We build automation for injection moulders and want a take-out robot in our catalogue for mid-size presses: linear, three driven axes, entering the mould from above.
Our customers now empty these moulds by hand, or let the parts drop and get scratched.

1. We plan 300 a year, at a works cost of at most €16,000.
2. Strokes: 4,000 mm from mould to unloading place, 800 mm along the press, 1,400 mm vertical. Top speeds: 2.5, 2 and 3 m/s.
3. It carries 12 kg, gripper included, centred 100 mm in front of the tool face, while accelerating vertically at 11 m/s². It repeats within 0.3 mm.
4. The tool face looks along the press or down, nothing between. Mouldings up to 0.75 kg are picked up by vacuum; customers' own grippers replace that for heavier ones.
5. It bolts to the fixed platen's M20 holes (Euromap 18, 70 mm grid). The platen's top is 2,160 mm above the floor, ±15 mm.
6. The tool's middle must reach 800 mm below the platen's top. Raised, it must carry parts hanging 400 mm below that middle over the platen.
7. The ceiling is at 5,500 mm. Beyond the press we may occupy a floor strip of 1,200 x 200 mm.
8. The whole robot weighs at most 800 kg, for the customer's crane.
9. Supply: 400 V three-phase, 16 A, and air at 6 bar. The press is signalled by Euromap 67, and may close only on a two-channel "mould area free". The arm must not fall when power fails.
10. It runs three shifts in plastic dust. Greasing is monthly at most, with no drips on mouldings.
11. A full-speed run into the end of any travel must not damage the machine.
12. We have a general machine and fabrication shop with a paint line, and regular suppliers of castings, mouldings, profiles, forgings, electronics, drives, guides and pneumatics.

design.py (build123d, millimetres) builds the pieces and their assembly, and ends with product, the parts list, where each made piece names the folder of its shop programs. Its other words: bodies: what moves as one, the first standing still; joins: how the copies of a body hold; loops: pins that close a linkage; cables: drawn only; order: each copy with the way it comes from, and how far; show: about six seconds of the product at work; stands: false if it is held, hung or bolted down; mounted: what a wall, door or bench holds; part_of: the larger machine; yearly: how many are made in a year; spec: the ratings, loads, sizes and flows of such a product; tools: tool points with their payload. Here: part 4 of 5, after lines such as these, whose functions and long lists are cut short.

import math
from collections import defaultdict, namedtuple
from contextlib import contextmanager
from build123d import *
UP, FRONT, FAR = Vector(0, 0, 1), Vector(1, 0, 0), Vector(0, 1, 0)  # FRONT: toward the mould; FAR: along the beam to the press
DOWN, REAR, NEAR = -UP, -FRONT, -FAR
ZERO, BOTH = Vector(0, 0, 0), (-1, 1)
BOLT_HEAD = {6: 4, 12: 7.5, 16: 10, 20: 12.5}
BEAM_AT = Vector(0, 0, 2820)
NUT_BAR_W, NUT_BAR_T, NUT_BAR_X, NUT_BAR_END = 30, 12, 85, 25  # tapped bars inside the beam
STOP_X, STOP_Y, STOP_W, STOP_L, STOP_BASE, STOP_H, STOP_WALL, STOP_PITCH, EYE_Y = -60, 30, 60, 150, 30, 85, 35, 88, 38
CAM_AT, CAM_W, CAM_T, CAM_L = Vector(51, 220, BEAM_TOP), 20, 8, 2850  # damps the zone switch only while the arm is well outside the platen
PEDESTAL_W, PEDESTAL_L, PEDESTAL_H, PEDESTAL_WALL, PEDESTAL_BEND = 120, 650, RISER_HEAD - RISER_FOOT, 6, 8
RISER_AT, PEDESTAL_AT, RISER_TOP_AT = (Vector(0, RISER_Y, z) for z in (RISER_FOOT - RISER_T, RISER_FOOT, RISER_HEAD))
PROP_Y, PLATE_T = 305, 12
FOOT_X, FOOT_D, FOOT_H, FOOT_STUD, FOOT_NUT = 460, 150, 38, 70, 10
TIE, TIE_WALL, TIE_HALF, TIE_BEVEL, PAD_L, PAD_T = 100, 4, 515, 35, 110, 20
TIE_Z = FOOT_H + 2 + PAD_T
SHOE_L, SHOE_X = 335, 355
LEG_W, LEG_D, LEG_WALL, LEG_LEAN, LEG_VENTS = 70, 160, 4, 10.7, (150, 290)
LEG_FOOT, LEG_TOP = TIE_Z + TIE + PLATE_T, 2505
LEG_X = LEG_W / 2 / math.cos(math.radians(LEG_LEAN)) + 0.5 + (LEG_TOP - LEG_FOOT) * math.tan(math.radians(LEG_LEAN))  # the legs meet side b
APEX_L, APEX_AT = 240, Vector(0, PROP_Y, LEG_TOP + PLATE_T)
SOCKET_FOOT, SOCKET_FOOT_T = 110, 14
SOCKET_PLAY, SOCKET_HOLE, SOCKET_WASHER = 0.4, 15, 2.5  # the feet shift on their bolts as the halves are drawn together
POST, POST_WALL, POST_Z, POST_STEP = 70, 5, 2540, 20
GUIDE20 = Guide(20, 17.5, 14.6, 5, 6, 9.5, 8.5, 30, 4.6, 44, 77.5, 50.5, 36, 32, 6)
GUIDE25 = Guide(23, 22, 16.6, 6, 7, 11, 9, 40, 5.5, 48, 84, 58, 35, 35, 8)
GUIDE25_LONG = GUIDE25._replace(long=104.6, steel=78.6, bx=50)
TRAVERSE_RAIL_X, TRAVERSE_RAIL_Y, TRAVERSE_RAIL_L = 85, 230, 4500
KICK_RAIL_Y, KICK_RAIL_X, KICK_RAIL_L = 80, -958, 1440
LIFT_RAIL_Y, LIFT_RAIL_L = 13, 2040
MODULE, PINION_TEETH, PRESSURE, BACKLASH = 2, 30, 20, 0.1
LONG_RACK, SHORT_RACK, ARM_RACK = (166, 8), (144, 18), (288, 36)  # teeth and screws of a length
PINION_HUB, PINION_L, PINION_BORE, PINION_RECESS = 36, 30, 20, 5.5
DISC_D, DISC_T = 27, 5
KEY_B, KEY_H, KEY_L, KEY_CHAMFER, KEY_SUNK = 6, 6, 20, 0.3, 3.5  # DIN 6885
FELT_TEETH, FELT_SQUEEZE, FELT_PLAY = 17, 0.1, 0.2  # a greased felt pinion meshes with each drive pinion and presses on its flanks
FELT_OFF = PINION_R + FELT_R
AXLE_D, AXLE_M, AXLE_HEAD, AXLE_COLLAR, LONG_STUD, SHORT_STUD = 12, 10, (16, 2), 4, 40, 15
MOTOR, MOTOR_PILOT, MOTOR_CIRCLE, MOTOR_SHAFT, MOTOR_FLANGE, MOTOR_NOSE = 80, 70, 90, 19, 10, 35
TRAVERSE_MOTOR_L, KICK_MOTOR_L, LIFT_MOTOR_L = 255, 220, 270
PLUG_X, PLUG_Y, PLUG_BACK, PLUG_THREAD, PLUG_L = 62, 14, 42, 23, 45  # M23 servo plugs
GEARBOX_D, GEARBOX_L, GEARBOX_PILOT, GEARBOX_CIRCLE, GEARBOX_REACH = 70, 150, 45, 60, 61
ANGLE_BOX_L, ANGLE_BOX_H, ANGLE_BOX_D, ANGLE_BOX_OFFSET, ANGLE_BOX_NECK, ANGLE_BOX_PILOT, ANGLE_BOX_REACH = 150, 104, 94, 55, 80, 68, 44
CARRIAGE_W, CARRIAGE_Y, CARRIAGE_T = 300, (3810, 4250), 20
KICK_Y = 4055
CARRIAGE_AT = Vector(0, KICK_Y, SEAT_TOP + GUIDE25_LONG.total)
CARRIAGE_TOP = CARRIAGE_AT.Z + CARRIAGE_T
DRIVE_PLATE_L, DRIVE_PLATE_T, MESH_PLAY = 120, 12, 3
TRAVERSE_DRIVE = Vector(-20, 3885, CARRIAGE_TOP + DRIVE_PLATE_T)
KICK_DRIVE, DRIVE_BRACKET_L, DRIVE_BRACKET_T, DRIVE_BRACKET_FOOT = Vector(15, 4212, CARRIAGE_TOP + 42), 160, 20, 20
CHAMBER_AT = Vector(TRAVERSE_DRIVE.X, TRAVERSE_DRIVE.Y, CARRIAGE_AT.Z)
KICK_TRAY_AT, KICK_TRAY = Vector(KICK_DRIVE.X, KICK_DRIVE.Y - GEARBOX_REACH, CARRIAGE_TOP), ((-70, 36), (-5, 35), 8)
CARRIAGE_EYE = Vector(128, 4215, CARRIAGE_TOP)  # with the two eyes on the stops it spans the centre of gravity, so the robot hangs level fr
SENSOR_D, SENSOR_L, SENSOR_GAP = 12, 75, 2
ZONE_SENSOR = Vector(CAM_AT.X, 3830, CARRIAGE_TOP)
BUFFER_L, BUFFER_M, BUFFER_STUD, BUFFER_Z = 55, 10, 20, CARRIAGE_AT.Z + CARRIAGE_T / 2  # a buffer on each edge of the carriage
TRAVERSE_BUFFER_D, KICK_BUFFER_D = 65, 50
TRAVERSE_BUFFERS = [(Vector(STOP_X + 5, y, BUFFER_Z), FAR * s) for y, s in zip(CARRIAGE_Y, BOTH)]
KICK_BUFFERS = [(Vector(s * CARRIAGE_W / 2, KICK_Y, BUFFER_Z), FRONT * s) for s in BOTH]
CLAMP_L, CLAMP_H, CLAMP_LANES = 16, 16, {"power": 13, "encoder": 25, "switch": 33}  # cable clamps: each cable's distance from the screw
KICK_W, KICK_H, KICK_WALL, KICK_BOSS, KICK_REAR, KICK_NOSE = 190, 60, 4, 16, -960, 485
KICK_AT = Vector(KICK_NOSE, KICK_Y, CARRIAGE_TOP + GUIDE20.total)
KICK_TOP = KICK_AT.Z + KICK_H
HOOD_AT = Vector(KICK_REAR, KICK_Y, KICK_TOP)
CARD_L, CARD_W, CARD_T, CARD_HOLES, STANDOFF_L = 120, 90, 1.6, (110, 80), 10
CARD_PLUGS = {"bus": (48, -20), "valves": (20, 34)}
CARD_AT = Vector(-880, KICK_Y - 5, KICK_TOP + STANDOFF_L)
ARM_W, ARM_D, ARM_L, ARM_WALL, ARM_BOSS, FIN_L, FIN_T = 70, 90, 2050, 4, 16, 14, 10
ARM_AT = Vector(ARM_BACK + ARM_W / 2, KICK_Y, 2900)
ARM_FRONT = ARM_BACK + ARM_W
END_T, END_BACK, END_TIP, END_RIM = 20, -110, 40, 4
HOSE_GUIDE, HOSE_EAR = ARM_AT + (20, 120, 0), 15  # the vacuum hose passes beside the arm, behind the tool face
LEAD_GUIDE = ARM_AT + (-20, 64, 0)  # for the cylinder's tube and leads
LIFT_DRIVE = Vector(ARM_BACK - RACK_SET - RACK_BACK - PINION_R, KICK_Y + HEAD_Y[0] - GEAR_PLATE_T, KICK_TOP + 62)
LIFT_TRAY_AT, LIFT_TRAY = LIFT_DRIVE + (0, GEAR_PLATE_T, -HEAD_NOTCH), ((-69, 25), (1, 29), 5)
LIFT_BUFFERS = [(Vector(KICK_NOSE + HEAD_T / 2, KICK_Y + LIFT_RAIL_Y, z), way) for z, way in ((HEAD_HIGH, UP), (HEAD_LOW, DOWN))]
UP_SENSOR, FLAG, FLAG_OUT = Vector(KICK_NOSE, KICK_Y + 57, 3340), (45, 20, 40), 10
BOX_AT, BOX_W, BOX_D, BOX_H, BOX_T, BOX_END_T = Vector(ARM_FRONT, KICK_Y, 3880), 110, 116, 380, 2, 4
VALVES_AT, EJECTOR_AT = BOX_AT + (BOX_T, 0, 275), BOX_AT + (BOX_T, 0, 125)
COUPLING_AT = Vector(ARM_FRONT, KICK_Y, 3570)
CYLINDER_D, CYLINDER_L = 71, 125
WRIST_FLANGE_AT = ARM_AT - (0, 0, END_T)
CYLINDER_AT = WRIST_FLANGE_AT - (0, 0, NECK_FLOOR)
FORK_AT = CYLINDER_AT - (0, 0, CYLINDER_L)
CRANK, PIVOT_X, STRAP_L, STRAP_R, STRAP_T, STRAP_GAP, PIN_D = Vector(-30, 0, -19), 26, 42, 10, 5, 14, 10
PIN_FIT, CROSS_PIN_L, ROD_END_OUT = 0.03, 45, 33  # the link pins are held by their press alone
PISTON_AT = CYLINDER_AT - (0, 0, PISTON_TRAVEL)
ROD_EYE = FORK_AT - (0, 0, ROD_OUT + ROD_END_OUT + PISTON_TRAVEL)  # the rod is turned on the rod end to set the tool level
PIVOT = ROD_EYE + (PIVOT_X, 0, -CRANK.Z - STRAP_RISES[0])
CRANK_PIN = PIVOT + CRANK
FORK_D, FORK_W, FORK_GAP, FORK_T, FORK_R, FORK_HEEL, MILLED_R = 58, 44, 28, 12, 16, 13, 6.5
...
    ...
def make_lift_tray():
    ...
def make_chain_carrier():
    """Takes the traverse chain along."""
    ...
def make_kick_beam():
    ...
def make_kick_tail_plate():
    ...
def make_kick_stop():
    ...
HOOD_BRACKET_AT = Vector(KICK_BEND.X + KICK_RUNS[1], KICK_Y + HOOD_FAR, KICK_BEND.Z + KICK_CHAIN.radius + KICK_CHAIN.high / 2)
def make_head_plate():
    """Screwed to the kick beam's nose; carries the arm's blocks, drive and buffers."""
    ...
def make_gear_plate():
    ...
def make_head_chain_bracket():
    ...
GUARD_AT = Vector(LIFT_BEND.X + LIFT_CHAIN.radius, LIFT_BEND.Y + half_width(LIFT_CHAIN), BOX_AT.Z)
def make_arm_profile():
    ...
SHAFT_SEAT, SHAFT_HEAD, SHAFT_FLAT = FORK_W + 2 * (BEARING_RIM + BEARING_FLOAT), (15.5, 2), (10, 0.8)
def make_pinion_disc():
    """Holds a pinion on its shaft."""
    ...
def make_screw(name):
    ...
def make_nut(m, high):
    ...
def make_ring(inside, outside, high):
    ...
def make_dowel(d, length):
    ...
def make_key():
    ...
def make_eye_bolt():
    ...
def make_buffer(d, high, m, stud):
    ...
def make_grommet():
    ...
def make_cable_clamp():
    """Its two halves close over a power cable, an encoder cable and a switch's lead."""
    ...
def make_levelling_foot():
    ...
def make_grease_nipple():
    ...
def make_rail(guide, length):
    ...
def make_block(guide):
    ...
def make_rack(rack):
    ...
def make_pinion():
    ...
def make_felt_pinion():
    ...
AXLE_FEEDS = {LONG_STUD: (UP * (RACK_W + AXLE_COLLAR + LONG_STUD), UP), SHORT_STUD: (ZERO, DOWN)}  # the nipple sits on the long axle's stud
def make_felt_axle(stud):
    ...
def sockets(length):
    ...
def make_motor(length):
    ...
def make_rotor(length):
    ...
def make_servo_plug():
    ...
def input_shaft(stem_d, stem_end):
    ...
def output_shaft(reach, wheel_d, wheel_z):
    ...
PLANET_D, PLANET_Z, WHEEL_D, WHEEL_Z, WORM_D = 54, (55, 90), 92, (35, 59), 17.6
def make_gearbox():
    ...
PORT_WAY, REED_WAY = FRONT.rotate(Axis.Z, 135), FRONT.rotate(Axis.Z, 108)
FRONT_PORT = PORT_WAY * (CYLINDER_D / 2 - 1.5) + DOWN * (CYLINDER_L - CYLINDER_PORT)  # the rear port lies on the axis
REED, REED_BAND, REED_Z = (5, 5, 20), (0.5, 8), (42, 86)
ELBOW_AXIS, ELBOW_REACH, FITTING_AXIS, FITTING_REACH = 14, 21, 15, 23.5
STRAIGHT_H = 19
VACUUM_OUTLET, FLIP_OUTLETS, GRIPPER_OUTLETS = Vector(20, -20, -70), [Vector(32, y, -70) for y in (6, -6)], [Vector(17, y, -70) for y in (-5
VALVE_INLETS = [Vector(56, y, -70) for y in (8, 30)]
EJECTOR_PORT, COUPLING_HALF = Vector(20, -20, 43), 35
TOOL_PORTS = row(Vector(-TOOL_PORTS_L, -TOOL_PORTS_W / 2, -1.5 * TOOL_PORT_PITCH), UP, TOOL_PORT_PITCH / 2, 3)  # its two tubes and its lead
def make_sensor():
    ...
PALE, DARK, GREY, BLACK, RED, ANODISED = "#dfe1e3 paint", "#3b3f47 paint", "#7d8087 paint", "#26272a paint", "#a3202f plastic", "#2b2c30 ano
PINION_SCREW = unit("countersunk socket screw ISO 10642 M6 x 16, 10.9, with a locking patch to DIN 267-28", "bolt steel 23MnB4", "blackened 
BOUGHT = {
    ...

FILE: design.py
    "Jam nut": {"bought": "ISO4035 M10"},
    "Stop nut": {"bought": "ISO4032 M6"},
    "Socket washer": {"bought": "ISO7089 M12"},
    "Fan nut": {"bought": "ISO10511 M4"},
    "Earth stud": {"bought": "STUD M5x12"},
    "Earth washer": {"bought": "ISO7089 M5"},
    "Earth nut": {"bought": "ISO7040 M5"},
    "Switch nut": {"bought": "ISO4035 M12x1"},
    "Washer": {"bought": "ISO7089 M6"},
    "Clinch nut": {"bought": "CLINCH M4"},
}
SCREW_NAMES = {"ISO4762": "Cap screw", "ISO7380": "Button screw", "ISO10642": "Countersunk screw", "ISO4017": "Bolt", "ISO4026": "Set screw"}

# ---------------------------------------------------------------- assembly, step by step
PLACES, BODIES, JOINS, STEPS = defaultdict(list), defaultdict(list), [], [[]]


def copy(piece, body, *places):
    """Copies of a piece on that body; gives their names."""
    names = [f"{piece}-{len(PLACES[piece]) + k + 1}" for k in range(len(places))]
    PLACES[piece] += [place if isinstance(place, Location) else Pos(*place) for place in places]
    BODIES[body] += names
    return names


def step(names, way=None, travel=100, **how):
    STEPS[-1].append({"put": names, **({"from": tuple(way), "travel": travel} if way else {}), **how})
    return names


def put(piece, body, places, way=None, travel=100, to=None, by="weld"):
    names = step(copy(piece, body, *(places if isinstance(places, list) else [places])), way, travel)
    JOINS.extend([name, other, by] for name in names for other in to or ())
    return names


def screw_in(screws, body, piece=None, path=None, **words):
    """path: the moves from its place outward, where it doesn't come straight in."""
    piece = piece or f"{SCREW_NAMES[screws.kind]} M{screws.m}x{screws.length}"
    BOUGHT[piece] = {"bought": f"{screws.kind} M{screws.m}x{screws.length}", **words}
    names = copy(piece, body, *[frame(p + screws.way * screws.grip, screws.way) for p in screws.points])
    return step(names, path=[tuple(move) for move in path]) if path else step(names, screws.way, screws.length + 2)


def one_by_one(screws, body):
    """Screws that stand round a piece, so that each comes from its own side."""
    for point in screws.points:
        screw_in(screws._replace(points=[point]), body)


def dowel_in(dowels, body, way, to):
    piece = f"Dowel {dowels.d}x{dowels.length}"
    BOUGHT[piece] = {"bought": f"ISO2338 {dowels.d}x{dowels.length}"}
    return put(piece, body, [frame(p - dowels.way * (dowels.length / 2), dowels.way) for p in dowels.points], way, dowels.length + 2, to, "press")


def clinch_in(screws, body, wall, to):
    put("Clinch nut", body, [frame(p - screws.way * wall, -screws.way) for p in screws.points], -screws.way, 5, to, "press")


def grommets(body, places, to):
    for place in places:
        put("Grommet", body, place, place.z_axis.direction, 10, to, "snap")


@contextmanager
def group(name, way=None, travel=200):
    """Built aside, then put in as one."""
    STEPS.append([])
    yield
    steps = STEPS.pop()
    STEPS[-1].append({"group": name, "steps": steps})
    step([f"@{name}"], way, travel)


def pinion_on(axis, gearbox, reach):
    place, out = gearbox * Pos(0, 0, -reach), -gearbox.z_axis.direction
    put("Pinion key", f"{axis} pinion", place * frame((PINION_BORE / 2 - KEY_SUNK, 0, (PINION_RECESS + 0.5 + PINION_L) / 2), FRONT, UP), gearbox.x_axis.direction, 10)
    PINIONS[axis] = put("Pinion", f"{axis} pinion", place, out, 30)[0]
    put("Pinion disc", f"{axis} pinion", place * Pos(0, 0, PINION_RECESS - DISC_T) * OVER, out, 10)
    screw_in(Screws([(place * Pos(0, 0, PINION_RECESS)).position], out, 6, 16, DISC_T, "ISO10642"), f"{axis} pinion", "Pinion screw", **PINION_SCREW)


def felt_on(axis, body, gearbox, reach, angle, plates=None):
    """A felt pinion at that angle round the drive pinion. On the long axle a nut locks it against the plates, so thick, that carry the gearbox."""
    place, out = gearbox * Pos(0, 0, -reach) * Rot(0, 0, angle) * Pos(FELT_OFF, 0, 0), -gearbox.z_axis.direction
    axle, stud = ("Long felt axle", LONG_STUD) if plates else ("Short felt axle", SHORT_STUD)
    with group(f"{axis} felt", out, stud + 10):
        FELTS[axis] = step(copy(axle, body, place) + copy("Felt pinion", f"{axis} felt", place * Rot(0, 0, angle * PINION_TEETH / FELT_TEETH)))[1]
        if plates:
            put("Jam nut", body, place * frame(UP * (reach - plates), DOWN), -out, stud + 5)
    feed = place * frame(*AXLE_FEEDS[stud])
    put("Grease nipple", body, feed, feed.z_axis.direction, 10)


def gearbox_in(axis, body, kind, place, motor):
    parts = copy(kind, body, place) + copy(f"{kind} input", f"{axis} rotor", motor) + copy(f"{kind} output", f"{axis} pinion", place)
    GEARS[axis] = parts[1:]
    return parts


def motor_on(axis, body, place, length):
    name, way = axis.capitalize(), place.z_axis.direction
    step(copy(f"{name} motor", body, place) + copy(f"{name} rotor", f"{axis} rotor", place), way, 60)
    screw_in(Screws(spots(place, circle_of_four(MOTOR_CIRCLE)), way, 6, 20, MOTOR_FLANGE), body)
    put("Servo plug", body, [place * Pos(*p) for p in sockets(length)], -way, 12)


def chain_in(axis, loop, fixed, moving, way):
    name = f"{axis.capitalize()} chain"
    step(copy(f"{name} fixed run", fixed, loop) + copy(f"{name} bend", f"{axis} chain", loop) + copy(f"{name} moving run", moving, loop * OVER), way, 300)


def sensor_in(body, at, way, depth):
    put("Proximity switch", body, frame(at - way * depth, way), way, SENSOR_L)
    put("Switch nut", body, frame(at, way), way, SENSOR_L)


def earth_ring(at, way, wire):
    """A washer and a ring terminal on a wall that is masked bare; gives the place for the nut."""
    put("Earth washer", "frame", frame(at, way), way, 12)
    ring = frame(at + way * EARTH_WASHER, way, wire)
    step(copy("Ring terminal", "frame", ring) + copy("Terminal sleeve", "frame", ring), path=[tuple(way * 40), tuple(UP * 200 if way != DOWN else DOWN * 10)])
    EARTHED.append((ring * Pos(RING_TERMINAL_F + RING_TERMINAL_H, 0, RING_TERMINAL_BARREL / 2)).position)
    return frame(at + way * (EARTH_WASHER + RING_TERMINAL_T), way)


def earth_stud(at, way, wire, sheet):
    put("Earth stud", "frame", frame(at, way), -way, 14, sheet, "press")
    put("Earth nut", "frame", earth_ring(at + way * CABINET_T, way, wire), way, 12)


PINIONS, FELTS, GEARS, EARTHED = {}, {}, {}, []
BODIES["frame"] = []

# Riser, on the press's fixed platen
adapter = put("Adapter plate", "frame", RISER_AT)
platen_bolts = screw_in(PLATEN_BOLTS, "frame", "Platen bolt", hosted=True)
with group("riser", UP):
    base = put("Riser base", "frame", RISER_AT)
    gussets = put("Riser gusset", "frame", [frame(PEDESTAL_AT + FAR * (s * PEDESTAL_L / 2), FRONT * s, FAR * s) for s in BOTH], UP, to=base)
    shells = [put("Riser shell", "frame", frame(PEDESTAL_AT, UP, way), way, to=base + gussets)[0] for way in (FRONT, REAR)]
    put("Riser top", "frame", RISER_TOP_AT, UP, to=gussets + shells)
one_by_one(RISER_BOLTS, "frame")

# Main beam
with group("beam", UP):
    beam = put("Beam", "frame", BEAM_AT)
    for name, place in (("Rail", RAIL_SEATS[0]), ("Rail", RAIL_SEATS[1]), ("Rack", RACK_SEAT_AT)):
        for flat in ("seat", "edge"):  # the beads lie on the outer sides, clear of rail and rack
            put(f"{name} {flat}", "frame", place, UP, to=beam)
put("Riser nut bar", "frame", [BEAM_BOLTS.points[0] + (s * NUT_BAR_X + NUT_BAR_X, -NUT_BAR_END, 0) for s in BOTH], FAR, 1500)
screw_in(BEAM_BOLTS, "frame")

# A-frame, its head and the saddle
with group("prop", NEAR, 600):
    tie = put("Tie", "frame", Vector(0, PROP_Y, TIE_Z + TIE / 2))
    put("Foot pad", "frame", [Vector(s * FOOT_X, PROP_Y, TIE_Z - PAD_T) for s in BOTH], DOWN, to=tie)
    shoes = put("Leg shoe", "frame", [Vector(s * SHOE_X, PROP_Y, TIE_Z + TIE) for s in BOTH], UP, to=tie)
    legs = [put("Leg", "frame", Pos(s * LEG_X, PROP_Y, LEG_FOOT) * Rot(0, 0, 90 - 90 * s) * Rot(0, -LEG_LEAN, 0), FRONT * s, to=[shoe])[0] for s, shoe in zip(BOTH, shoes)]
    put("Apex plate", "frame", APEX_AT, UP, to=legs)
    for s in BOTH:  # the lock nuts are reached through the tie's open ends
        put("Foot nut", "frame", Vector(s * FOOT_X, PROP_Y, TIE_Z + TIE_WALL), FRONT * s, 80)
    put("Levelling foot", "frame", [Vector(s * FOOT_X, PROP_Y, 0) for s in BOTH], DOWN)
    with group("head", UP):  # the halves are drawn tight on the post before their feet are bolted down
        saddle = put("Saddle", "frame", SADDLE_AT)
        post = put("Post", "frame", Vector(0, PROP_Y, POST_Z), DOWN, to=saddle)
        put("Socket rear half", "frame", APEX_AT, REAR, 50, post, "clamp")
        put("Socket front half", "frame", APEX_AT, FRONT, 50, post, "clamp")
        screw_in(POST_SCREW, "frame")
        screw_in(SOCKET_SCREWS, "frame")
    put("Socket washer", "frame", [p + UP * SOCKET_FOOT_T for p in APEX_BOLTS.points], UP, 10)
    screw_in(APEX_BOLTS, "frame")
put("Saddle nut bar", "frame", [SADDLE_SCREWS.points[0] + (s * NUT_BAR_X + NUT_BAR_X, -NUT_BAR_END, 0) for s in BOTH], NEAR, 520)
screw_in(SADDLE_SCREWS, "frame")

# Traverse rails and rack
put("Traverse rail", "frame", TRAVERSE_RAILS, UP)
screw_in(TRAVERSE_RAIL_SCREWS, "frame")
long_racks = [put("Long rack", "frame", place, UP)[0] for place in TRAVERSE_RACKS]
screw_in(TRAVERSE_RACK_SCREWS, "frame")
put("Zone cam", "frame", CAM_AT, UP)
screw_in(CAM_SCREWS, "frame")
put("Traverse block", "carriage", TRAVERSE_BLOCKS[0::2], FAR, 900)
put("Traverse block", "carriage", TRAVERSE_BLOCKS[1::2], FAR, 620)

# Carriage and traverse drive
with group("carriage", UP):
    put("Carriage", "carriage", CARRIAGE_AT)
    put("Kick block", "carriage", KICK_BLOCKS, UP)
    screw_in(KICK_BLOCK_SCREWS, "carriage")
    felt_on("traverse", "carriage", TRAVERSE_GEARBOX, GEARBOX_REACH, -90, DRIVE_PLATE_T + CARRIAGE_T)
    put("Lubricant chamber", "carriage", CHAMBER_AT, DOWN, 50)
    screw_in(CHAMBER_SCREWS, "carriage")
    put("Kick tray", "carriage", KICK_TRAY_AT, UP)
    screw_in(KICK_TRAY_SCREWS, "carriage")
    put("Cable clamp", "carriage", CARRIAGE_CLAMPS, DOWN, 20)
    screw_in(CARRIAGE_CLAMP_SCREWS, "carriage")
    traverse_buffers = [put("Traverse buffer", "carriage", frame(at, way), way, 30)[0] for at, way in TRAVERSE_BUFFERS]
    kick_buffers = [put("Kick buffer", "carriage", frame(at, way), way, 30)[0] for at, way in KICK_BUFFERS]
screw_in(TRAVERSE_BLOCK_SCREWS, "carriage")
put("Eye bolt", "carriage", CARRIAGE_EYE, UP, 40)
sensor_in("carriage", ZONE_SENSOR, UP, CARRIAGE_TOP - CAM_AT.Z - CAM_T - SENSOR_GAP)
with group("traverse gear", UP):
    put("Drive plate", "carriage", TRAVERSE_DRIVE)
    step(gearbox_in("traverse", "carriage", "Gearbox", TRAVERSE_GEARBOX, TRAVERSE_MOTOR), UP, 80)
    screw_in(TRAVERSE_GEARBOX_SCREWS, "carriage")
    pinion_on("traverse", TRAVERSE_GEARBOX, GEARBOX_REACH)
put("Washer", "carriage", [p + UP * DRIVE_PLATE_T for p in DRIVE_PLATE_SCREWS.points], UP, 10)
screw_in(DRIVE_PLATE_SCREWS, "carriage")
motor_on("traverse", "carriage", TRAVERSE_MOTOR, TRAVERSE_MOTOR_L)
for stop, way in zip(STOPS, (NEAR, FAR)):
    put("Stop nut plate", "frame", stop * Pos(*NUT_PLATE_AT), way, 160)
traverse_stops = put("Traverse stop", "frame", STOPS, UP)
screw_in(STOP_SCREWS, "frame")
put("Eye bolt", "frame", [stop * Pos(0, EYE_Y, STOP_BASE) for stop in STOPS], UP, 40)
put("Beam cap", "frame", CAPS, UP, 150)
screw_in(CAP_SCREWS, "frame")

# Kick beam, slid into its blocks from the front
with group("kick beam", FRONT, 1150):
    kick_beam = put("Kick beam", "kick", KICK_AT)
    put("Kick rail", "kick", KICK_RAILS, DOWN)
    screw_in(KICK_RAIL_SCREWS, "kick")
    kick_rack = put("Short rack", "kick", KICK_RACK, FAR)
    screw_in(KICK_RACK_SCREWS, "kick")
    put("Kick tail plate", "kick", TAIL_AT, REAR)
    screw_in(TAIL_SCREWS, "kick")
    grommets("kick", KICK_WAYS, kick_beam)
    dowel_in(HEAD_DOWELS, "kick", FRONT, kick_beam)
kick_stop = put("Kick stop", "kick", LUG, DOWN, 30)
screw_in(LUG_SCREWS, "kick")
put("Cable clamp", "kick", KICK_CLAMPS, UP, 20)
screw_in(KICK_CLAMP_SCREWS, "kick")
with group("kick gear", FAR):
    put("Drive bracket", "carriage", KICK_DRIVE)
    felt_on("kick", "carriage", KICK_GEARBOX, GEARBOX_REACH, -90, DRIVE_BRACKET_T)
    step(gearbox_in("kick", "carriage", "Gearbox", KICK_GEARBOX, KICK_MOTOR), FAR, 80)
    screw_in(KICK_GEARBOX_SCREWS, "carriage")
    pinion_on("kick", KICK_GEARBOX, GEARBOX_REACH)
screw_in(DRIVE_BRACKET_SCREWS, "carriage")
motor_on("kick", "carriage", KICK_MOTOR, KICK_MOTOR_L)

# Vertical head, arm and drive
with group("vertical head", FRONT, 50):
    head = put("Head plate", "kick", KICK_AT)
    put("Lift block", "kick", LIFT_BLOCKS, FRONT)
    screw_in(LIFT_BLOCK_SCREWS, "kick")
    dowel_in(GEAR_PLATE_DOWELS, "kick", NEAR, head)
    put("Lift tray", "kick", LIFT_TRAY_AT, NEAR, 60)
    screw_in(LIFT_TRAY_SCREWS, "kick", path=[UP * 15, NEAR * 60])
    put("Gear plate", "kick", LIFT_DRIVE, NEAR, 30)
    screw_in(GEAR_PLATE_SCREWS, "kick")
    felt_on("lift", "kick", LIFT_GEARBOX, ANGLE_BOX_REACH, 180)
    put("Head chain bracket", "kick", HEAD_BRACKET_AT, FAR)
    screw_in(HEAD_BRACKET_SCREWS, "kick")
    lift_buffers = [put("Lift buffer", "kick", frame(at, way), way, 30)[0] for at, way in LIFT_BUFFERS]
screw_in(HEAD_SCREWS, "kick")
with group("arm", UP, 700):
    arm = put("Arm profile", "arm", ARM_AT)
    put("Lift rail", "arm", LIFT_RAIL, REAR)
    screw_in(LIFT_RAIL_SCREWS, "arm")
    lift_rack = put("Arm rack", "arm", LIFT_RACK, NEAR)
    screw_in(LIFT_RACK_SCREWS, "arm")
    put("Arm flag", "arm", FLAG_AT, FAR)
    screw_in(FLAG_SCREWS, "arm")
    grommets("arm", ARM_WAYS, arm)
    top_plate = put("Arm top plate", "arm", ARM_AT + UP * ARM_L, UP)
    screw_in(TOP_SCREWS, "arm")
with group("lift gear", NEAR):
    step(gearbox_in("lift", "kick", "Angle gearbox", LIFT_GEARBOX, LIFT_MOTOR))
    pinion_on("lift", LIFT_GEARBOX, ANGLE_BOX_REACH)
screw_in(LIFT_GEARBOX_SCREWS, "kick")
motor_on("lift", "kick", LIFT_MOTOR, LIFT_MOTOR_L)
sensor_in("kick", UP_SENSOR, REAR, FLAG_AT.X - KICK_NOSE - SENSOR_GAP)

# Wrist
bottom_plate = put("Arm bottom plate", "arm", ARM_AT, DOWN)
screw_in(BOTTOM_SCREWS, "arm")

with group("wrist", DOWN):
    cylinder = step(copy("Flip cylinder", "arm", CYLINDER_AT) + copy("Flip piston", "piston", PISTON_AT))
    for z, way in zip(REED_Z, (UP, DOWN)):
        put("Reed switch", "arm", frame(CYLINDER_AT + DOWN * z, UP, REED_WAY), way, CYLINDER_L, cylinder[:1], "clamp")
    put("Straight fitting", "arm", CYLINDER_AT, UP, 10)
    put("Elbow fitting", "arm", frame(CYLINDER_AT + FRONT_PORT, PORT_WAY, UP), PORT_WAY, 10)
    put("Wrist flange", "arm", WRIST_FLANGE_AT, UP)
    screw_in(CYLINDER_SCREWS, "arm")
    fork = put("Wrist fork", "arm", FORK_AT, DOWN)
    screw_in(FORK_SCREWS, "arm")
    for way in (NEAR, FAR):
        step(copy("Guide roller", "link", frame(ROD_EYE + way * (STRAP_GAP / 2 + STRAP_T), way)), path=[tuple(-way * (ROLLER_L - 1)), tuple(DOWN * 60)])
    with group("rod end", DOWN):
        step(copy("Rod end", "piston", frame(ROD_EYE, DOWN)) + copy("Rod end ball", "link", ROD_EYE))
        put("Jam nut", "piston", frame(ROD_EYE + UP * ROD_END_OUT, DOWN), UP, 25)
    with group("tool", FRONT, 80):
        tool_plate = put("Tool plate", "wrist", PIVOT)
        put("Taper plug", "wrist", CHANNEL_MOUTH, UP, 10)
        put("Crank bush", "wrist", frame(CRANK_PIN + NEAR * (BUSH_L / 2), FAR), NEAR, 20, tool_plate, "press")
        with group("flip stop", REAR, 20):
            stop_screw = screw_in(Screws([STOP_SCREW_AT], REAR, 6, 20, PIVOT_X + TOOL_BACK - FORK_D / 2 - BOLT_HEAD[6], "ISO4017"), "wrist")
            put("Stop nut", "wrist", frame(STOP_SCREW_AT, REAR), FRONT, 20)
        up_the_link = (ROD_EYE - CRANK_PIN).normalized()
        with group("strap", FAR, 40):
            straps = put("Link strap", "link", frame(CRANK_PIN + FAR * (STRAP_GAP / 2), FAR, up_the_link))
            crank_pin = dowel_in(Dowels([CRANK_PIN], FAR, PIN_D, STRAP_GAP + 2 * STRAP_T), "link", NEAR, straps)
        straps = straps + put("Link strap", "link", frame(CRANK_PIN + NEAR * (STRAP_GAP / 2), NEAR, up_the_link), NEAR, 10, crank_pin, "press")
    dowel_in(Dowels([ROD_EYE], FAR, PIN_D, CROSS_PIN_L), "link", NEAR, straps)
    inner_rings = []
    for way in (NEAR, FAR):
        put("Distance ring", "wrist", frame(PIVOT + way * (HUB_W / 2), way), way, 20)
        seat = frame(PIVOT + way * (SHAFT_SEAT / 2), -way)
        rings = step(copy("Bearing outer ring", "arm", seat) + copy("Bearing inner ring", "wrist", seat), way, 20)
        JOINS.append([rings[0], *fork, "glue"])
        inner_rings.append(rings[1])
    shaft = put("Pivot shaft", "wrist", frame(PIVOT + NEAR * (SHAFT_SEAT / 2), FAR, UP), NEAR, 70, inner_rings, "press")
    put("Circlip", "wrist", frame(PIVOT + FAR * (SHAFT_SEAT / 2), FAR), FAR, 10, shaft, "snap")
    screw_in(Screws([PIVOT + UP * (SHAFT_D / 2 - SHAFT_FLAT[1])], UP, 5, 8, 8, "ISO4026"), "wrist", path=[UP * 70, FRONT * 50])
one_by_one(WRIST_SCREWS, "arm")
put("Tool coupling", "wrist", TOOL_PORTS_AT, NEAR, 20)
screw_in(TOOL_PORT_SCREWS, "wrist")
put("Suction cup", "wrist", [frame(p, REAR) for p in CUPS], FRONT, 20)
put("Vacuum fitting", "wrist", frame(VACUUM_INLET, FAR, REAR), FAR, 10)

# Valve box
with group("valve box", FRONT):
    box = put("Valve box", "arm", BOX_AT)
    floor = put("Valve box floor", "arm", BOX_AT, DOWN, 20, box)
    put("Valve box top", "arm", BOX_AT + UP * (BOX_H - BOX_END_T), UP, 20, box)
    for screws in (*COVER_SCREWS, BOX_BRACKET_SCREWS):
        clinch_in(screws, "arm", BOX_T, box)
    grommets("arm", [frame(BOX_AT + p, DOWN) for p in BOX_WAYS], floor)
    with group("chain bracket", FAR):
        put("Loop guard", "arm", GUARD_AT, FAR, 20, put("Arm chain bracket", "arm", BOX_BRACKET_AT))
    screw_in(BOX_BRACKET_SCREWS, "arm")
screw_in(BOX_SCREWS, "arm")
for piece, at, screws in (("Valve terminal", VALVES_AT, VALVE_SCREWS), ("Vacuum ejector", EJECTOR_AT, EJECTOR_SCREWS), ("Hose coupling", COUPLING_AT, COUPLING_SCREWS)):
    put(piece, "arm", at, FRONT, 200)
    screw_in(screws, "arm")

# I/O card and hood
put("Standoff", "kick", [p + DOWN * STANDOFF_L for p in CARD_SCREWS.points], UP, 10)
put("IO card", "kick", CARD_AT, UP)
screw_in(CARD_SCREWS, "kick")
with group("hood", UP):
    hood = put("Hood", "kick", HOOD_AT)
    front = put("Hood front", "kick", HOOD_FRONT, FRONT, 20, hood)
    put("Hood frame", "kick", HOOD_BACK, REAR, 120, hood)
    put("Hood chain bracket", "kick", HOOD_BRACKET_AT, FAR, 20, hood)
    grommets("kick", [HOOD_FRONT * Pos(*HOOD_GROMMET)], front)
screw_in(SKIRT_SCREWS, "kick")
screw_in(SHELF_SCREWS, "kick")

# Chain tray and cabinet
put("Chain tray", "frame", TRAYS, REAR, 200)
screw_in(TRAY_SCREWS, "frame")
with group("cabinet", REAR):
    cabinet = put("Cabinet", "frame", CABINET_AT)
    for screws in FILTER_SCREWS:
        clinch_in(screws, "frame", CABINET_T, cabinet)
    with group("panel", FAR, CABINET_L):
        panel = put("Mounting panel", "frame", PANEL_AT, to=cabinet)
        for screws in (DEVICE_SCREWS, DIN_SCREWS):
            clinch_in(screws, "frame", PANEL_T, panel)
    put("Cabinet near end", "frame", CABINET_AT, NEAR, 20, cabinet)
    far_end = put("Cabinet far end", "frame", FAR_END_AT, FAR, 20, cabinet)
    clinch_in(LID_SCREWS, "frame", CABINET_T, cabinet)
    for screws in (ENTRY_SCREWS, AIR_UNIT_SCREWS):
        clinch_in(screws, "frame", CABINET_T, far_end)
    earth_stud(CABINET_STUD, FRONT, NEAR, cabinet)
screw_in(CABINET_SCREWS, "frame")
earth_ring(BEAM_EARTH + REAR * CABINET_T, REAR, DOWN)
screw_in(EARTH_SCREW, "frame")
for vent, screws in zip(VENTS, FILTER_SCREWS):
    put("Vent filter", "frame", vent, screws.way, 20)
    screw_in(screws, "frame")
put("Fan filter", "frame", frame(FAN_AT + FAR * CABINET_T, FAR), UP, 200)
put("Fan", "frame", frame(FAN_AT + FAR * (CABINET_T + FAN_FILTER_T), FAR), UP, 200)
for p in FAN_SCREWS.points:
    put("Fan nut", "frame", frame(p + FAR * (FAN_FILTER_T + FAN_FLANGE), FAR), FRONT if p.X > FAN_AT.X else REAR, 12)
screw_in(FAN_SCREWS, "frame")
main_switch = put("Main switch", "frame", SWITCH_AT + FAR * CABINET_T, UP, 200)
put("Switch plate", "frame", SWITCH_AT, NEAR, 20)
screw_in(SWITCH_SCREWS, "frame")
switch_handle = put("Switch handle", "handle", SWITCH_AT, NEAR, 20)
din_rails = dict(zip(DIN_RAILS, put("DIN rail", "frame", list(DIN_RAILS.values()), UP, 200)))
screw_in(DIN_SCREWS, "frame")
for piece, (_, places) in DEVICES.items():
    for x, y in places:
        put(piece, "frame", Vector(x, y, PANEL_TOP), UP, 200, [din_rails[y]] if piece in ON_RAIL else None, "snap")
screw_in(DEVICE_SCREWS, "frame")
put("Chain cable entry", "frame", CHAIN_ENTRY, FAR)
put("Mains cable entry", "frame", MAINS_ENTRY, FAR)
screw_in(ENTRY_SCREWS, "frame")
put("Air unit", "frame", AIR_UNIT, FAR)
screw_in(AIR_UNIT_SCREWS, "frame")

# Energy chains, then the covers
chain_in("kick", KICK_LOOP, "carriage", "kick", FAR)
screw_in(HOOD_CHAIN_SCREWS, "kick")
put("Chain carrier", "carriage", CARRIER_AT, FAR)
put("Chain arm", "carriage", CHAIN_ARM_AT, FAR)
screw_in(CARRIER_SCREWS, "carriage")
screw_in(ARM_CHAIN_SCREWS, "carriage")
chain_in("traverse", TRAVERSE_LOOP, "frame", "carriage", FAR)
screw_in(TRAY_CHAIN_SCREWS, "frame")
screw_in(CARRIER_CHAIN_SCREWS, "carriage")
chain_in("lift", LIFT_LOOP, "kick", "arm", UP)
screw_in(HEAD_CHAIN_SCREWS, "kick")
screw_in(BOX_CHAIN_SCREWS, "arm")
for k in (0, 1):
    put("Valve cover", "arm", BOX_AT + UP * (k * BOX_H / 2), FRONT)
for screws in COVER_SCREWS:
    screw_in(screws, "arm")
put("Hood cap", "kick", HOOD_BACK, REAR, 120)
screw_in(HOOD_CAP_SCREWS, "kick")
with group("lid", UP, 50):
    lid = put("Cabinet lid", "frame", LID_AT)
    earth_stud(LID_STUD, DOWN, NEAR, lid)
    put("Lid gasket", "frame", LID_AT, DOWN, 20, lid, "glue")
screw_in(LID_SCREWS, "frame")


# ---------------------------------------------------------------- cables and hoses
ORANGE, GREEN, VIOLET, BLUE, SLATE, RUBBER = "#e0762c plastic", "#3f8f4f plastic", "#6a4c93 plastic", "#2f6fb5 plastic", "#77797d plastic", "black rubber"
CHAIN_RADII = {"traverse chain": TRAVERSE_CHAIN.radius, "kick chain": KICK_CHAIN.radius, "lift chain": LIFT_CHAIN.radius}
VALVE_CABLE, SWITCH_LEAD, REED_LEAD, AIR_TUBE, TOOL_LINE, VACUUM_HOSE, JUMPER = 9, 4, 3, 6, 4, 8, 5
GROMMET_DEPTH = 6
HANGING = 100  # the bend of a free hose, in diameters


def cable(d, finish, *way, bend=5):
    """Straight runs with round corners of so many diameters. way: the points, each run of them after the name of the body that carries it."""
    bodies, points = [], []
    for item in way:
        if isinstance(item, str):
            body = item
        else:
            bodies.append(body)
            points.append(Vector(item))
    runs = [b - a for a, b in zip(points, points[1:])]
    ways = [run.normalized() for run in runs]
    turns = [0, *[math.tan(math.radians(a.get_angle(b)) / 2) for a, b in zip(ways, ways[1:])], 0]
    stations = []
    for k, (body, point) in enumerate(zip(bodies, points)):
        before, after = max(k - 1, 0), min(k, len(runs) - 1)
        room = [runs[n].length / max(turns[n] + turns[n + 1], 0.001) for n in (before, after)]
        reach = turns[k] * min(CHAIN_RADII.get(body, bend * d), *room)
        for at, heading in ((point - ways[before] * reach, ways[before]), (point + ways[after] * reach, ways[after])):
            if not stations or (at - Vector(stations[-1][1])).length > 0.5:
                stations.append([body, tuple(at), tuple(heading)])
    return {"d": d, "finish": finish, "through": stations}


def in_chain(axis, loop, runs, lane, fixed, moving):
    r = CHAIN_RADII[f"{axis} chain"]
    start, *bend, end = spots(loop, [(-runs[0], -r, lane), (r, -r, lane), (r, r, lane), (-runs[1], r, lane)])
    return [fixed, start, f"{axis} chain", *bend, moving, end]


def at_height(point, z):
    return Vector(point.X, point.Y, z)


def terminal(piece, end, across=0, which=0):
    """On top of a cabinet unit, at its near (-1) or far (1) end."""
    (_, length, high), places = DEVICES[piece]
    return Vector(places[which][0] + across, places[which][1] + end * (length / 2 - 14), PANEL_TOP + high)


def plug_end(motor, length, which):
    return (motor * Pos(sockets(length)[which] + DOWN * PLUG_L)).position


def card_plug(name):
    return CARD_AT + (*CARD_PLUGS[name], CARD_T)


def entry(name):
    return MAINS_ENTRY + FRONT * MAINS_LANES[name][0]


LOW_DECK, MID_DECK, HIGH_DECK = PANEL_TOP + 103, PANEL_TOP + 112, PANEL_TOP + 130  # heights at which mains wires, control wires and the chain's cables cross the cabinet
CHAIN_OUT_Y, CHAIN_OUT_Z = TRAVERSE_BEND.Y - TRAVERSE_RUNS[1], TRAVERSE_BEND.Z + TRAVERSE_CHAIN.radius
KICK_IN_Z, KICK_OUT_Z, OVER_KICK, IN_KICK = KICK_BEND.Z - KICK_CHAIN.radius, KICK_BEND.Z + KICK_CHAIN.radius, KICK_TOP + 47, KICK_AT.Z + 22
KICK_LANES, LIFT_LANES = {"air": 21, "lift power": 8, "lift encoder": -4, "lift switch": -12, "bus": -21}, {"air": -7, "valves": 7}
CARD_HOLE, AIR_HOLE, NOSE_HOLE = [way.position for way in KICK_WAYS]
HOOD_HOLE, ARM_IN, TOOL_IN, ARM_OUT, TOOL_OUT = (HOOD_FRONT * Pos(*HOOD_GROMMET)).position, *[way.position for way in ARM_WAYS]
PRESS_AT = Vector(-250, 2900, 2090)  # where mains, air and signals come up from the press


def jumper(a, b, finish):
    deck = LOW_DECK if finish == RUBBER else MID_DECK
    return cable(JUMPER, finish, "frame", a, at_height(a, deck), at_height(b, deck), b)


def looped(across, finish):
    """From each amplifier to the next."""
    return [jumper(terminal("Servo amplifier", 1, across, k), terminal("Servo amplifier", -1, across, k + 1), finish) for k in (0, 1)]


def lane_x(name):
    return CHAIN_ENTRY.X + (AIR_LANE if name == "air" else LANES[name][0])


def to_carriage(name, piece, which=0, across=None):
    """From a cabinet unit, out through the entry frame and along the traverse chain. across: the terminal's place, if it doesn't lie under the lane."""
    x = lane_x(name)
    start = terminal(piece, 1, across or x - DEVICES[piece][1][which][0], which)
    deck, drop = HIGH_DECK - 10 * bool(across), Vector(x, CABINET_END - 55, CHAIN_ENTRY.Z)
    swerve = [(x, start.Y + 250 - 2 * across, deck)] if across else []
    return ["frame", start, at_height(start, deck), *swerve, at_height(drop, deck), drop, *in_chain("traverse", TRAVERSE_LOOP, TRAVERSE_RUNS, LANES[name][0], "frame", "carriage")]


def to_kick(name):
    """Round the corner from the traverse chain, and along the kick chain."""
    x, y, cut = lane_x(name), KICK_BEND.Y + KICK_LANES[name], 50
    return [(x, y + cut, CHAIN_OUT_Z), (x - cut, y, KICK_IN_Z), *in_chain("kick", KICK_LOOP, KICK_RUNS, KICK_LANES[name], "carriage", "kick")]


def in_clamp(clamp, kind):
    return (clamp * Pos(CLAMP_LANES[kind], 0, CLAMP_H / 2)).position


def under_carriage(kind, top):
    """From the traverse chain through the clamps under the carriage's rear edge, and up before its near edge."""
    x, (held, _, z), late = lane_x(f"traverse {kind}"), in_clamp(CARRIAGE_CLAMPS[0], kind), CLAMP_LANES[kind] / 2
    y = CARRIAGE_Y[0] - 70 + 3 * late
    return [(x, CHAIN_OUT_Y - 45, CHAIN_OUT_Z), (x, KICK_Y + 140 - late, z), (held, KICK_Y + 68 - late, z), (held, y, z), (held, y, top)]


def along_kick_beam(kind, end):
    """From the kick chain through the clamps on the kick beam."""
    (_, y, z), x = in_clamp(KICK_CLAMPS[0], kind), HOOD_HOLE.X + 85 - CLAMP_LANES[kind]
    return [*to_kick(f"lift {kind}"), (x, KICK_BEND.Y + KICK_LANES[f"lift {kind}"], KICK_OUT_Z), (x + 95, y, z), (end, y, z)]


def into_kick_beam(name, hole):
    return [*to_kick(name), (hole.X - 80, KICK_BEND.Y + KICK_LANES[name], KICK_OUT_Z), at_height(hole, OVER_KICK), hole + DOWN * GROMMET_DEPTH, at_height(hole, IN_KICK)]


def into_hood(name):
    plug, turn = card_plug(name), HOOD_HOLE + FRONT * 45
    return [*to_kick(name), (turn.X, KICK_BEND.Y + KICK_LANES[name], KICK_OUT_Z), turn, HOOD_HOLE + REAR * 35, at_height(plug, HOOD_HOLE.Z), plug]


def from_card(name):
    plug = card_plug(name)
    return ["kick", plug, at_height(plug, OVER_KICK + 20), at_height(CARD_HOLE, OVER_KICK + 20), at_height(CARD_HOLE, IN_KICK)]


def to_valves(name, shift, inlet):
    """Out of the kick beam's nose, along the vertical chain, and up into the valve box."""
    lane, hole, floor = LIFT_LANES[name], NOSE_HOLE + NEAR * shift, BOX_AT + BOX_WAYS[1] + FAR * shift
    y, end, low = LIFT_BEND.Y + lane, VALVES_AT + inlet, BOX_AT.Z - 50 - lane
    rise = [at_height(hole, IN_KICK), hole + DOWN * GROMMET_DEPTH, at_height(hole, OVER_KICK), (KICK_NOSE - 25, y, OVER_KICK + 75), (LIFT_BEND.X - LIFT_CHAIN.radius, y, OVER_KICK + 155)]
    return [*rise, *in_chain("lift", LIFT_LOOP, LIFT_RUNS, lane, "kick", "arm"), (LIFT_BEND.X + LIFT_CHAIN.radius, y, low), at_height(floor, low), floor + UP * 60, end + DOWN * 60, end]


def servo_cables(kind, which, d, finish):
    """The power or the encoder cables of the three motors."""
    plug, apart = plug_end(TRAVERSE_MOTOR, TRAVERSE_MOTOR_L, which), 14 * which
    yield cable(d, finish, *to_carriage(f"traverse {kind}", "Servo amplifier", 2), *under_carriage(kind, KICK_TOP), plug + DOWN * 110, plug)
    plug, y = plug_end(KICK_MOTOR, KICK_MOTOR_L, which), CHAIN_OUT_Y - 62 - apart
    yield cable(d, finish, *to_carriage(f"kick {kind}", "Servo amplifier", 1), (lane_x(f"kick {kind}"), y, CHAIN_OUT_Z), (CARRIER_AT.X + 35, y, CHAIN_OUT_Z), (plug.X, y, plug.Z), plug)
    plug, x, z, bow = plug_end(LIFT_MOTOR, LIFT_MOTOR_L, which), KICK_NOSE - 70 - apart, KICK_TOP - 30 - apart, ARM_FRONT + 10 + apart
    over_the_edge = [*along_kick_beam(kind, x), (x, KICK_Y - KICK_W / 2, KICK_TOP + CLAMP_H / 2), (x, plug.Y, z)]
    yield cable(d, finish, *to_carriage(f"lift {kind}", "Servo amplifier"), *over_the_edge, (bow, plug.Y, z), (bow, plug.Y, plug.Z - 190), plug + DOWN * 60, plug, bend=8)


def into_the_arm(start, enter, across, high=0, back=0):
    """From the valve terminal into the arm's hollow."""
    top = enter + (0, across, high)
    turn = Vector(ARM_AT.X - high - back, top.Y, top.Z)
    return ["arm", start, (start.X, top.Y, top.Z), turn, turn + DOWN * 150]


def down_the_arm(start, enter, leave, across, high=0, back=0):
    """Down the arm's hollow, and out above the wrist."""
    out, low = math.copysign(1, leave.Y - KICK_Y), leave + (-across, 0, high)
    return [*into_the_arm(start, enter, across, high, back), Vector(low.X, KICK_Y + out * (10 + high), low.Z), low + FAR * (28 * out)]


def past_the_flange(shift):
    return [LEAD_GUIDE + shift + UP * 25, LEAD_GUIDE + shift + DOWN * 30]


def cylinder_tubes():
    rear, front = CYLINDER_AT + UP * STRAIGHT_H, CYLINDER_AT + FRONT_PORT + PORT_WAY * ELBOW_AXIS + UP * ELBOW_REACH
    yield cable(AIR_TUBE, RUBBER, *into_the_arm(VALVES_AT + FLIP_OUTLETS[1], ARM_IN, -3.5), rear + UP * 200, rear)
    yield cable(AIR_TUBE, RUBBER, *down_the_arm(VALVES_AT + FLIP_OUTLETS[0], ARM_IN, ARM_OUT, 3.5), *past_the_flange(REAR * 5), front + UP * 25, front)


def reed_lead(which):
    switch, s = PLACES["Reed switch"][which].position + REED_WAY * (CYLINDER_D / 2 + REED[0]), BOTH[which]
    return cable(REED_LEAD, RUBBER, *down_the_arm(VALVES_AT + (32 - 6 * s, 18, -60), ARM_IN, ARM_OUT, 0, 6 * s), *past_the_flange(Vector(4, 3 * s, 0)), switch + REED_WAY * 18, switch)


def to_the_tool(line, port):
    """The last span hangs free beside the fork and enters the tool from behind."""
    return {**line, "through": [*line["through"], ["wrist", tuple(port), tuple(FRONT)]]}


def tool_line(start, which, finish):
    """A tube or lead for the tool coupling; as the tool flips, its bend opens and it slides a little in the arm."""
    end, across = TOOL_PORTS_AT + TOOL_PORTS[which], 5 * (1 - which)
    x, y = ARM_AT.X - across, KICK_Y - CYLINDER_D / 2 - 6
    return to_the_tool(cable(TOOL_LINE, finish, *down_the_arm(VALVES_AT + start, TOOL_IN, TOOL_OUT, across, back=13), (x, TOOL_OUT.Y - 16, WRIST_FLANGE_AT.Z), (x, y, WRIST_FLANGE_AT.Z - 60), (x, y, FORK_AT.Z + 20), bend=8), end)


def from_press(start, spread):
    """A lead that hangs from the press to the cabinet's far end."""
    foot = PRESS_AT + spread
    return ["frame", foot, foot + UP * 250, (start.X, start.Y + 120, CABINET_AT.Z - 170), start + FAR * 120, start]


def earth(*way):
    """A green and yellow wire of 2.5 mm2 that comes down on the earth bar."""
    return cable(EARTH_WIRE, GREEN_YELLOW, "frame", *way[:-1], at_height(way[-1], EARTH_Z), way[-1])


def onto(start, end):
    return [(start.X, end.Y + 70, start.Z), at_height(end, HIGH_DECK - 20), end]


EARTH_WIRE, GREEN_YELLOW, EARTH_X, EARTH_Z = 3.5, "#9ab52a plastic", -428, PANEL_TOP + 65
EARTH_BAR = [terminal("Terminal strip", 0) + (x, y, -5) for x, y in ((-12, -20), (-12, 20), (12, 20), (12, -20))]
AIR_OUTLET = AIR_UNIT + FRONT * 29
ZONE_TOP, UP_TAIL = at_height(ZONE_SENSOR, CAM_AT.Z + CAM_T + SENSOR_GAP + SENSOR_L), Vector(FLAG_AT.X - SENSOR_GAP - SENSOR_L, UP_SENSOR.Y, UP_SENSOR.Z)
ZONE_Z, UP_X = ZONE_TOP.Z + 35, KICK_NOSE - 150
SWITCH_BACK, FAN_LEAD, AIR_SWITCH = SWITCH_AT + (0, CABINET_T + 62, 15), FAN_AT + (-42, CABINET_T + FAN_FILTER_T + FAN_T, 30), AIR_UNIT + (-14, 18, 21)
EJECTOR_OUT, HOSE_IN = EJECTOR_AT + EJECTOR_PORT + DOWN * (2 * EJECTOR_PORT.Z), BOX_AT + BOX_WAYS[0]

HOSE_BOW, HOSE_END = Vector(ARM_FRONT, KICK_Y + 220, 3150), VACUUM_INLET + (-FITTING_REACH, FITTING_AXIS, 0)
FAN_OUTPUT = terminal("Controller", -1, FAN_LEAD.X - DEVICES["Controller"][1][0][0])
BREAKER_IN, VACUUM_SWITCH = terminal("Circuit breaker", -1, -13), EJECTOR_AT + (45, EJECTOR_PORT.Y, 35)

CABLES = [
    # From the press
    cable(MAINS_LANES["mains"][1], RUBBER, *from_press(entry("mains"), (-30, 0, 0)), (entry("mains").X, SWITCH_BACK.Y + 90, MAINS_ENTRY.Z), SWITCH_BACK + (-10, 30, 0), SWITCH_BACK + REAR * 10),
    cable(MAINS_LANES["press"][1], RUBBER, *from_press(entry("press"), (0, 20, 0)), *onto(entry("press"), terminal("Terminal strip", -1, -12))),
    cable(MAINS_LANES["pendant"][1], RUBBER, *from_press(entry("pendant"), (25, 0, 0)), *onto(entry("pendant"), terminal("Terminal strip", 1, -12))),
    cable(SAFETY_LEAD, RUBBER, *from_press(entry("fence door"), (45, 0, 0)), *onto(entry("fence door"), terminal("Terminal strip", 1, 1))),  # both channels of the fence door's switch
    cable(12, "#7a2a2a rubber", *from_press(AIR_UNIT + FAR * 29, (50, 30, 0))),
    cable(SWITCH_LEAD, RUBBER, "frame", AIR_SWITCH, at_height(AIR_SWITCH, MAINS_ENTRY.Z), (entry("air switch").X, AIR_SWITCH.Y, MAINS_ENTRY.Z), *onto(entry("air switch"), terminal("Terminal strip", 1, 12))),
    # 400 V in the cabinet
    cable(JUMPER, RUBBER, "frame", SWITCH_BACK + FRONT * 10, at_height(BREAKER_IN, SWITCH_BACK.Z), BREAKER_IN),
    jumper(terminal("Circuit breaker", 1), terminal("Mains filter", -1), RUBBER),
    jumper(terminal("Mains filter", 1), terminal("Contactor", -1), RUBBER),
    jumper(terminal("Mains filter", 1, 22), terminal("Power supply", -1, 35), RUBBER),
    jumper(terminal("Contactor", 1), terminal("Contactor", -1, 0, 1), RUBBER),
    jumper(terminal("Contactor", 1, 0, 1), terminal("Servo amplifier", -1, -56), RUBBER),
    *looped(-56, RUBBER),
    *looped(-49, RUBBER),  # the common DC link
    jumper(terminal("Servo amplifier", -1, -49), terminal("Braking resistor", 1, -20), RUBBER),
    # Earth: from the mains to the bar, and from there to cabinet, beam and lid; the lid's wire is long enough to lay the lid aside
    earth(SWITCH_BACK + (-17, 0, -25), (EARTH_X, SWITCH_BACK.Y + 45, SWITCH_BACK.Z - 25), (EARTH_X, EARTH_BAR[0].Y, EARTH_Z), EARTH_BAR[0]),
    earth(EARTHED[0], EARTHED[0] + NEAR * 50, (EARTH_X, EARTH_BAR[1].Y, EARTH_Z), EARTH_BAR[1]),
    earth(EARTHED[1], at_height(EARTHED[1], PANEL_TOP + 12), (-320, BEAM_EARTH.Y, PANEL_TOP + 12), (-320, EARTH_BAR[2].Y, EARTH_Z), EARTH_BAR[2]),
    earth(EARTHED[2], EARTHED[2] + NEAR * 220, at_height(EARTHED[2] + NEAR * 220, EARTH_Z), (LID_STUD.X, EARTH_BAR[3].Y, EARTH_Z), EARTH_BAR[3]),
    # 24 V, bus and stop circuit in the cabinet
    jumper(terminal("Power supply", 1), terminal("Terminal strip", -1, 2), BLUE),
    jumper(terminal("Terminal strip", -1, 10), terminal("Safety relay", 1, 5), BLUE),
    jumper(terminal("Terminal strip", -1, 19), terminal("Controller", 1, -55), BLUE),
    *[jumper(terminal("Safety relay", -1, 6 * s), terminal("Contactor", 1, 15 * s, k), BLUE) for k, s in enumerate(BOTH)],
    jumper(terminal("Safety relay", 1, -5), terminal("Servo amplifier", -1, -22, 1), BLUE),
    *looped(-42, BLUE),
    jumper(terminal("Braking resistor", 1, 15), terminal("Safety relay", -1), BLUE),  # the resistor's thermal switch
    jumper(terminal("Safety relay", 1), terminal("Controller", 1, -40), BLUE),  # the valve coils' 24 V
    jumper(terminal("Interlock relay", -1, -5), terminal("Terminal strip", 1, 20), BLUE),  # its 24 V, and "mould area free" to the press
    jumper(terminal("Interlock relay", -1, 5), terminal("Controller", 1, -25), BLUE),
    jumper(terminal("Controller", 1, 20), terminal("Servo amplifier", -1, 20), VIOLET),
    *looped(0, VIOLET),
    *[cable(2, finish, "frame", FAN_LEAD + FRONT * x, at_height(FAN_OUTPUT, FAN_LEAD.Z) + FRONT * x, FAN_OUTPUT + FRONT * x) for x, finish in ((0, RED), (-3, RUBBER))],
    # Through the chains
    *servo_cables("power", 0, POWER_CABLE, ORANGE),
    *servo_cables("encoder", 1, ENCODER_CABLE, GREEN),
    cable(BUS_CABLE, VIOLET, *to_carriage("bus", "Controller"), *into_hood("bus")),
    cable(SAFETY_LEAD, RUBBER, *to_carriage("traverse switch", "Interlock relay", across=5), *under_carriage("switch", ZONE_Z), at_height(ZONE_TOP, ZONE_Z), ZONE_TOP),
    cable(SAFETY_LEAD, RUBBER, *to_carriage("lift switch", "Interlock relay", across=-5), *along_kick_beam("switch", UP_X), (UP_X + 70, UP_TAIL.Y, UP_TAIL.Z), UP_TAIL),
    cable(VALVE_CABLE, SLATE, *from_card("valves"), *to_valves("valves", -5, VALVE_INLETS[0])),
    cable(AIR_HOSE, BLUE, "frame", AIR_OUTLET, (lane_x("air"), AIR_OUTLET.Y, AIR_OUTLET.Z), *in_chain("traverse", TRAVERSE_LOOP, TRAVERSE_RUNS, AIR_LANE, "frame", "carriage"), *into_kick_beam("air", AIR_HOLE + NEAR * 4.5), *to_valves("air", 4.5, VALVE_INLETS[1])),
    # On the arm
    *cylinder_tubes(),
    *[reed_lead(which) for which in (0, 1)],
    tool_line(GRIPPER_OUTLETS[1], 0, RUBBER),
    tool_line(Vector(24, 0, -60), 1, SLATE),
    tool_line(GRIPPER_OUTLETS[0], 2, RUBBER),
    cable(AIR_TUBE, RUBBER, "arm", VALVES_AT + VACUUM_OUTLET, EJECTOR_AT + EJECTOR_PORT),
    cable(REED_LEAD, RUBBER, "arm", VACUUM_SWITCH, at_height(VACUUM_SWITCH, VALVES_AT.Z - 50)),
    cable(VACUUM_HOSE, RUBBER, "arm", EJECTOR_OUT, EJECTOR_OUT + DOWN * 25, HOSE_IN + UP * 20, at_height(HOSE_IN, COUPLING_AT.Z + COUPLING_HALF)),
    to_the_tool(cable(VACUUM_HOSE, RUBBER, "arm", at_height(HOSE_IN, COUPLING_AT.Z - COUPLING_HALF), at_height(HOSE_IN, COUPLING_AT.Z - 110), HOSE_BOW, HOSE_GUIDE + UP * 60, HOSE_GUIDE + DOWN * (END_T / 2), HOSE_GUIDE + DOWN * (END_T + 23), (ARM_AT.X + 5, HOSE_END.Y + 5, FORK_AT.Z + 45), (ARM_AT.X - 9, HOSE_END.Y + 3, FORK_AT.Z + 5), bend=HANGING), HOSE_END),  # its bow feeds it through the guide as the tool flips
]


def copies(piece, part):
    return [place * part for place in PLACES[piece]]


def screws_of(piece):
    return copies(piece, make_screw(BOUGHT[piece]["bought"]))


if __name__ == "__main__":
    assembly = Compound(children=[
        *copies("Adapter plate", make_adapter_plate()),  # Adapter plate
        *copies("Riser base", make_riser_base()),  # Riser base
        *copies("Riser shell", make_riser_shell()),  # Riser shell
        *copies("Riser top", make_riser_top()),  # Riser top
        *copies("Riser gusset", make_riser_gusset()),  # Riser gusset
        *copies("Beam", make_beam()),  # Beam
        *copies("Rail seat", make_rail_seat()),  # Rail seat
        *copies("Rack seat", make_rack_seat()),  # Rack seat
        *copies("Rail edge", make_rail_edge()),  # Rail edge
        *copies("Rack edge", make_rack_edge()),  # Rack edge
        *copies("Riser nut bar", make_riser_nut_bar()),  # Riser nut bar
        *copies("Tie", make_tie()),  # Tie
        *copies("Foot pad", make_foot_pad()),  # Foot pad
        *copies("Leg shoe", make_leg_shoe()),  # Leg shoe
        *copies("Leg", make_leg()),  # Leg
        *copies("Apex plate", make_apex_plate()),  # Apex plate
        *copies("Foot nut", make_nut(20, FOOT_NUT)),  # Foot nut
        *copies("Levelling foot", make_levelling_foot()),  # Levelling foot
        *copies("Socket front half", make_socket_front_half()),  # Socket front half
        *copies("Socket rear half", make_socket_rear_half()),  # Socket rear half
        *copies("Socket washer", make_ring(13, 24, SOCKET_WASHER)),  # Socket washer
        *copies("Saddle", make_saddle()),  # Saddle
        *copies("Post", make_post()),  # Post
        *copies("Jam nut", make_nut(10, 5)),  # Jam nut
        *copies("Saddle nut bar", make_saddle_nut_bar()),  # Saddle nut bar
        *copies("Traverse rail", make_rail(GUIDE25_LONG, TRAVERSE_RAIL_L)),  # Traverse rail
        *copies("Long rack", make_rack(LONG_RACK)),  # Long rack
        *copies("Zone cam", make_zone_cam()),  # Zone cam
        *copies("Traverse block", make_block(GUIDE25_LONG)),  # Traverse block
        *copies("Carriage", make_carriage()),  # Carriage
        *copies("Kick block", make_block(GUIDE20)),  # Kick block
        *copies("Lubricant chamber", make_lubricant_chamber()),  # Lubricant chamber
        *copies("Kick tray", make_kick_tray()),  # Kick tray
        *copies("Lift tray", make_lift_tray()),  # Lift tray
        *copies("Felt pinion", make_felt_pinion()),  # Felt pinion
        *copies("Long felt axle", make_felt_axle(LONG_STUD)),  # Long felt axle
        *copies("Short felt axle", make_felt_axle(SHORT_STUD)),  # Short felt axle
        *copies("Grease nipple", make_grease_nipple()),  # Grease nipple
        *copies("Cable clamp", make_cable_clamp()),  # Cable clamp
        *copies("Chain carrier", make_chain_carrier()),  # Chain carrier
        *copies("Proximity switch", make_sensor()),  # Proximity switch
        *copies("Switch nut", make_nut(12, 6)),  # Switch nut
        *copies("Drive plate", make_drive_plate()),  # Drive plate
        *copies("Gearbox", make_gearbox()),  # Gearbox
        *copies("Gearbox input", input_shaft(12, PLANET_Z[1] + 0.2 - GEARBOX_L)),  # Gearbox input
        *copies("Gearbox output", output_shaft(GEARBOX_REACH, PLANET_D, PLANET_Z)),  # Gearbox output
        *copies("Pinion key", make_key()),  # Pinion key
        *copies("Pinion", make_pinion()),  # Pinion
        *copies("Pinion disc", make_pinion_disc()),  # Pinion disc
        *copies("Pinion screw", make_screw("ISO10642 M6x16")),  # Pinion screw
        *copies("Washer", make_ring(6.4, 12, 1.6)),  # Washer
        *copies("Traverse motor", make_motor(TRAVERSE_MOTOR_L)),  # Traverse motor
        *copies("Traverse rotor", make_rotor(TRAVERSE_MOTOR_L)),  # Traverse rotor
        *copies("Servo plug", make_servo_plug()),  # Servo plug
        *copies("Stop nut plate", make_stop_nut_plate()),  # Stop nut plate
        *copies("Traverse stop", make_traverse_stop()),  # Traverse stop
        *copies("Eye bolt", make_eye_bolt()),  # Eye bolt
        *copies("Traverse buffer", make_buffer(TRAVERSE_BUFFER_D, BUFFER_L, BUFFER_M, BUFFER_STUD)),  # Traverse buffer
        *copies("Beam cap", make_beam_cap()),  # Beam cap
        *copies("Kick beam", make_kick_beam()),  # Kick beam
        *copies("Kick rail", make_rail(GUIDE20, KICK_RAIL_L)),  # Kick rail
        *copies("Short rack", make_rack(SHORT_RACK)),  # Short rack
        *copies("Kick tail plate", make_kick_tail_plate()),  # Kick tail plate
        *copies("Grommet", make_grommet()),  # Grommet
        *copies("Dowel 5x20", make_dowel(5, 20)),  # Dowel 5x20
        *copies("Kick stop", make_kick_stop()),  # Kick stop
        *copies("Kick buffer", make_buffer(KICK_BUFFER_D, BUFFER_L, BUFFER_M, BUFFER_STUD)),  # Kick buffer
        *copies("Drive bracket", make_drive_bracket()),  # Drive bracket
        *copies("Kick motor", make_motor(KICK_MOTOR_L)),  # Kick motor
        *copies("Kick rotor", make_rotor(KICK_MOTOR_L)),  # Kick rotor
        *copies("Head plate", make_head_plate()),  # Head plate
        *copies("Lift block", make_block(GUIDE25)),  # Lift block
        *copies("Gear plate", make_gear_plate()),  # Gear plate
        *copies("Head chain bracket", make_head_chain_bracket()),  # Head chain bracket
        *copies("Arm profile", make_arm_profile()),  # Arm profile
        *copies("Lift rail", make_rail(GUIDE25, LIFT_RAIL_L)),  # Lift rail
        *copies("Arm rack", make_rack(ARM_RACK)),  # Arm rack
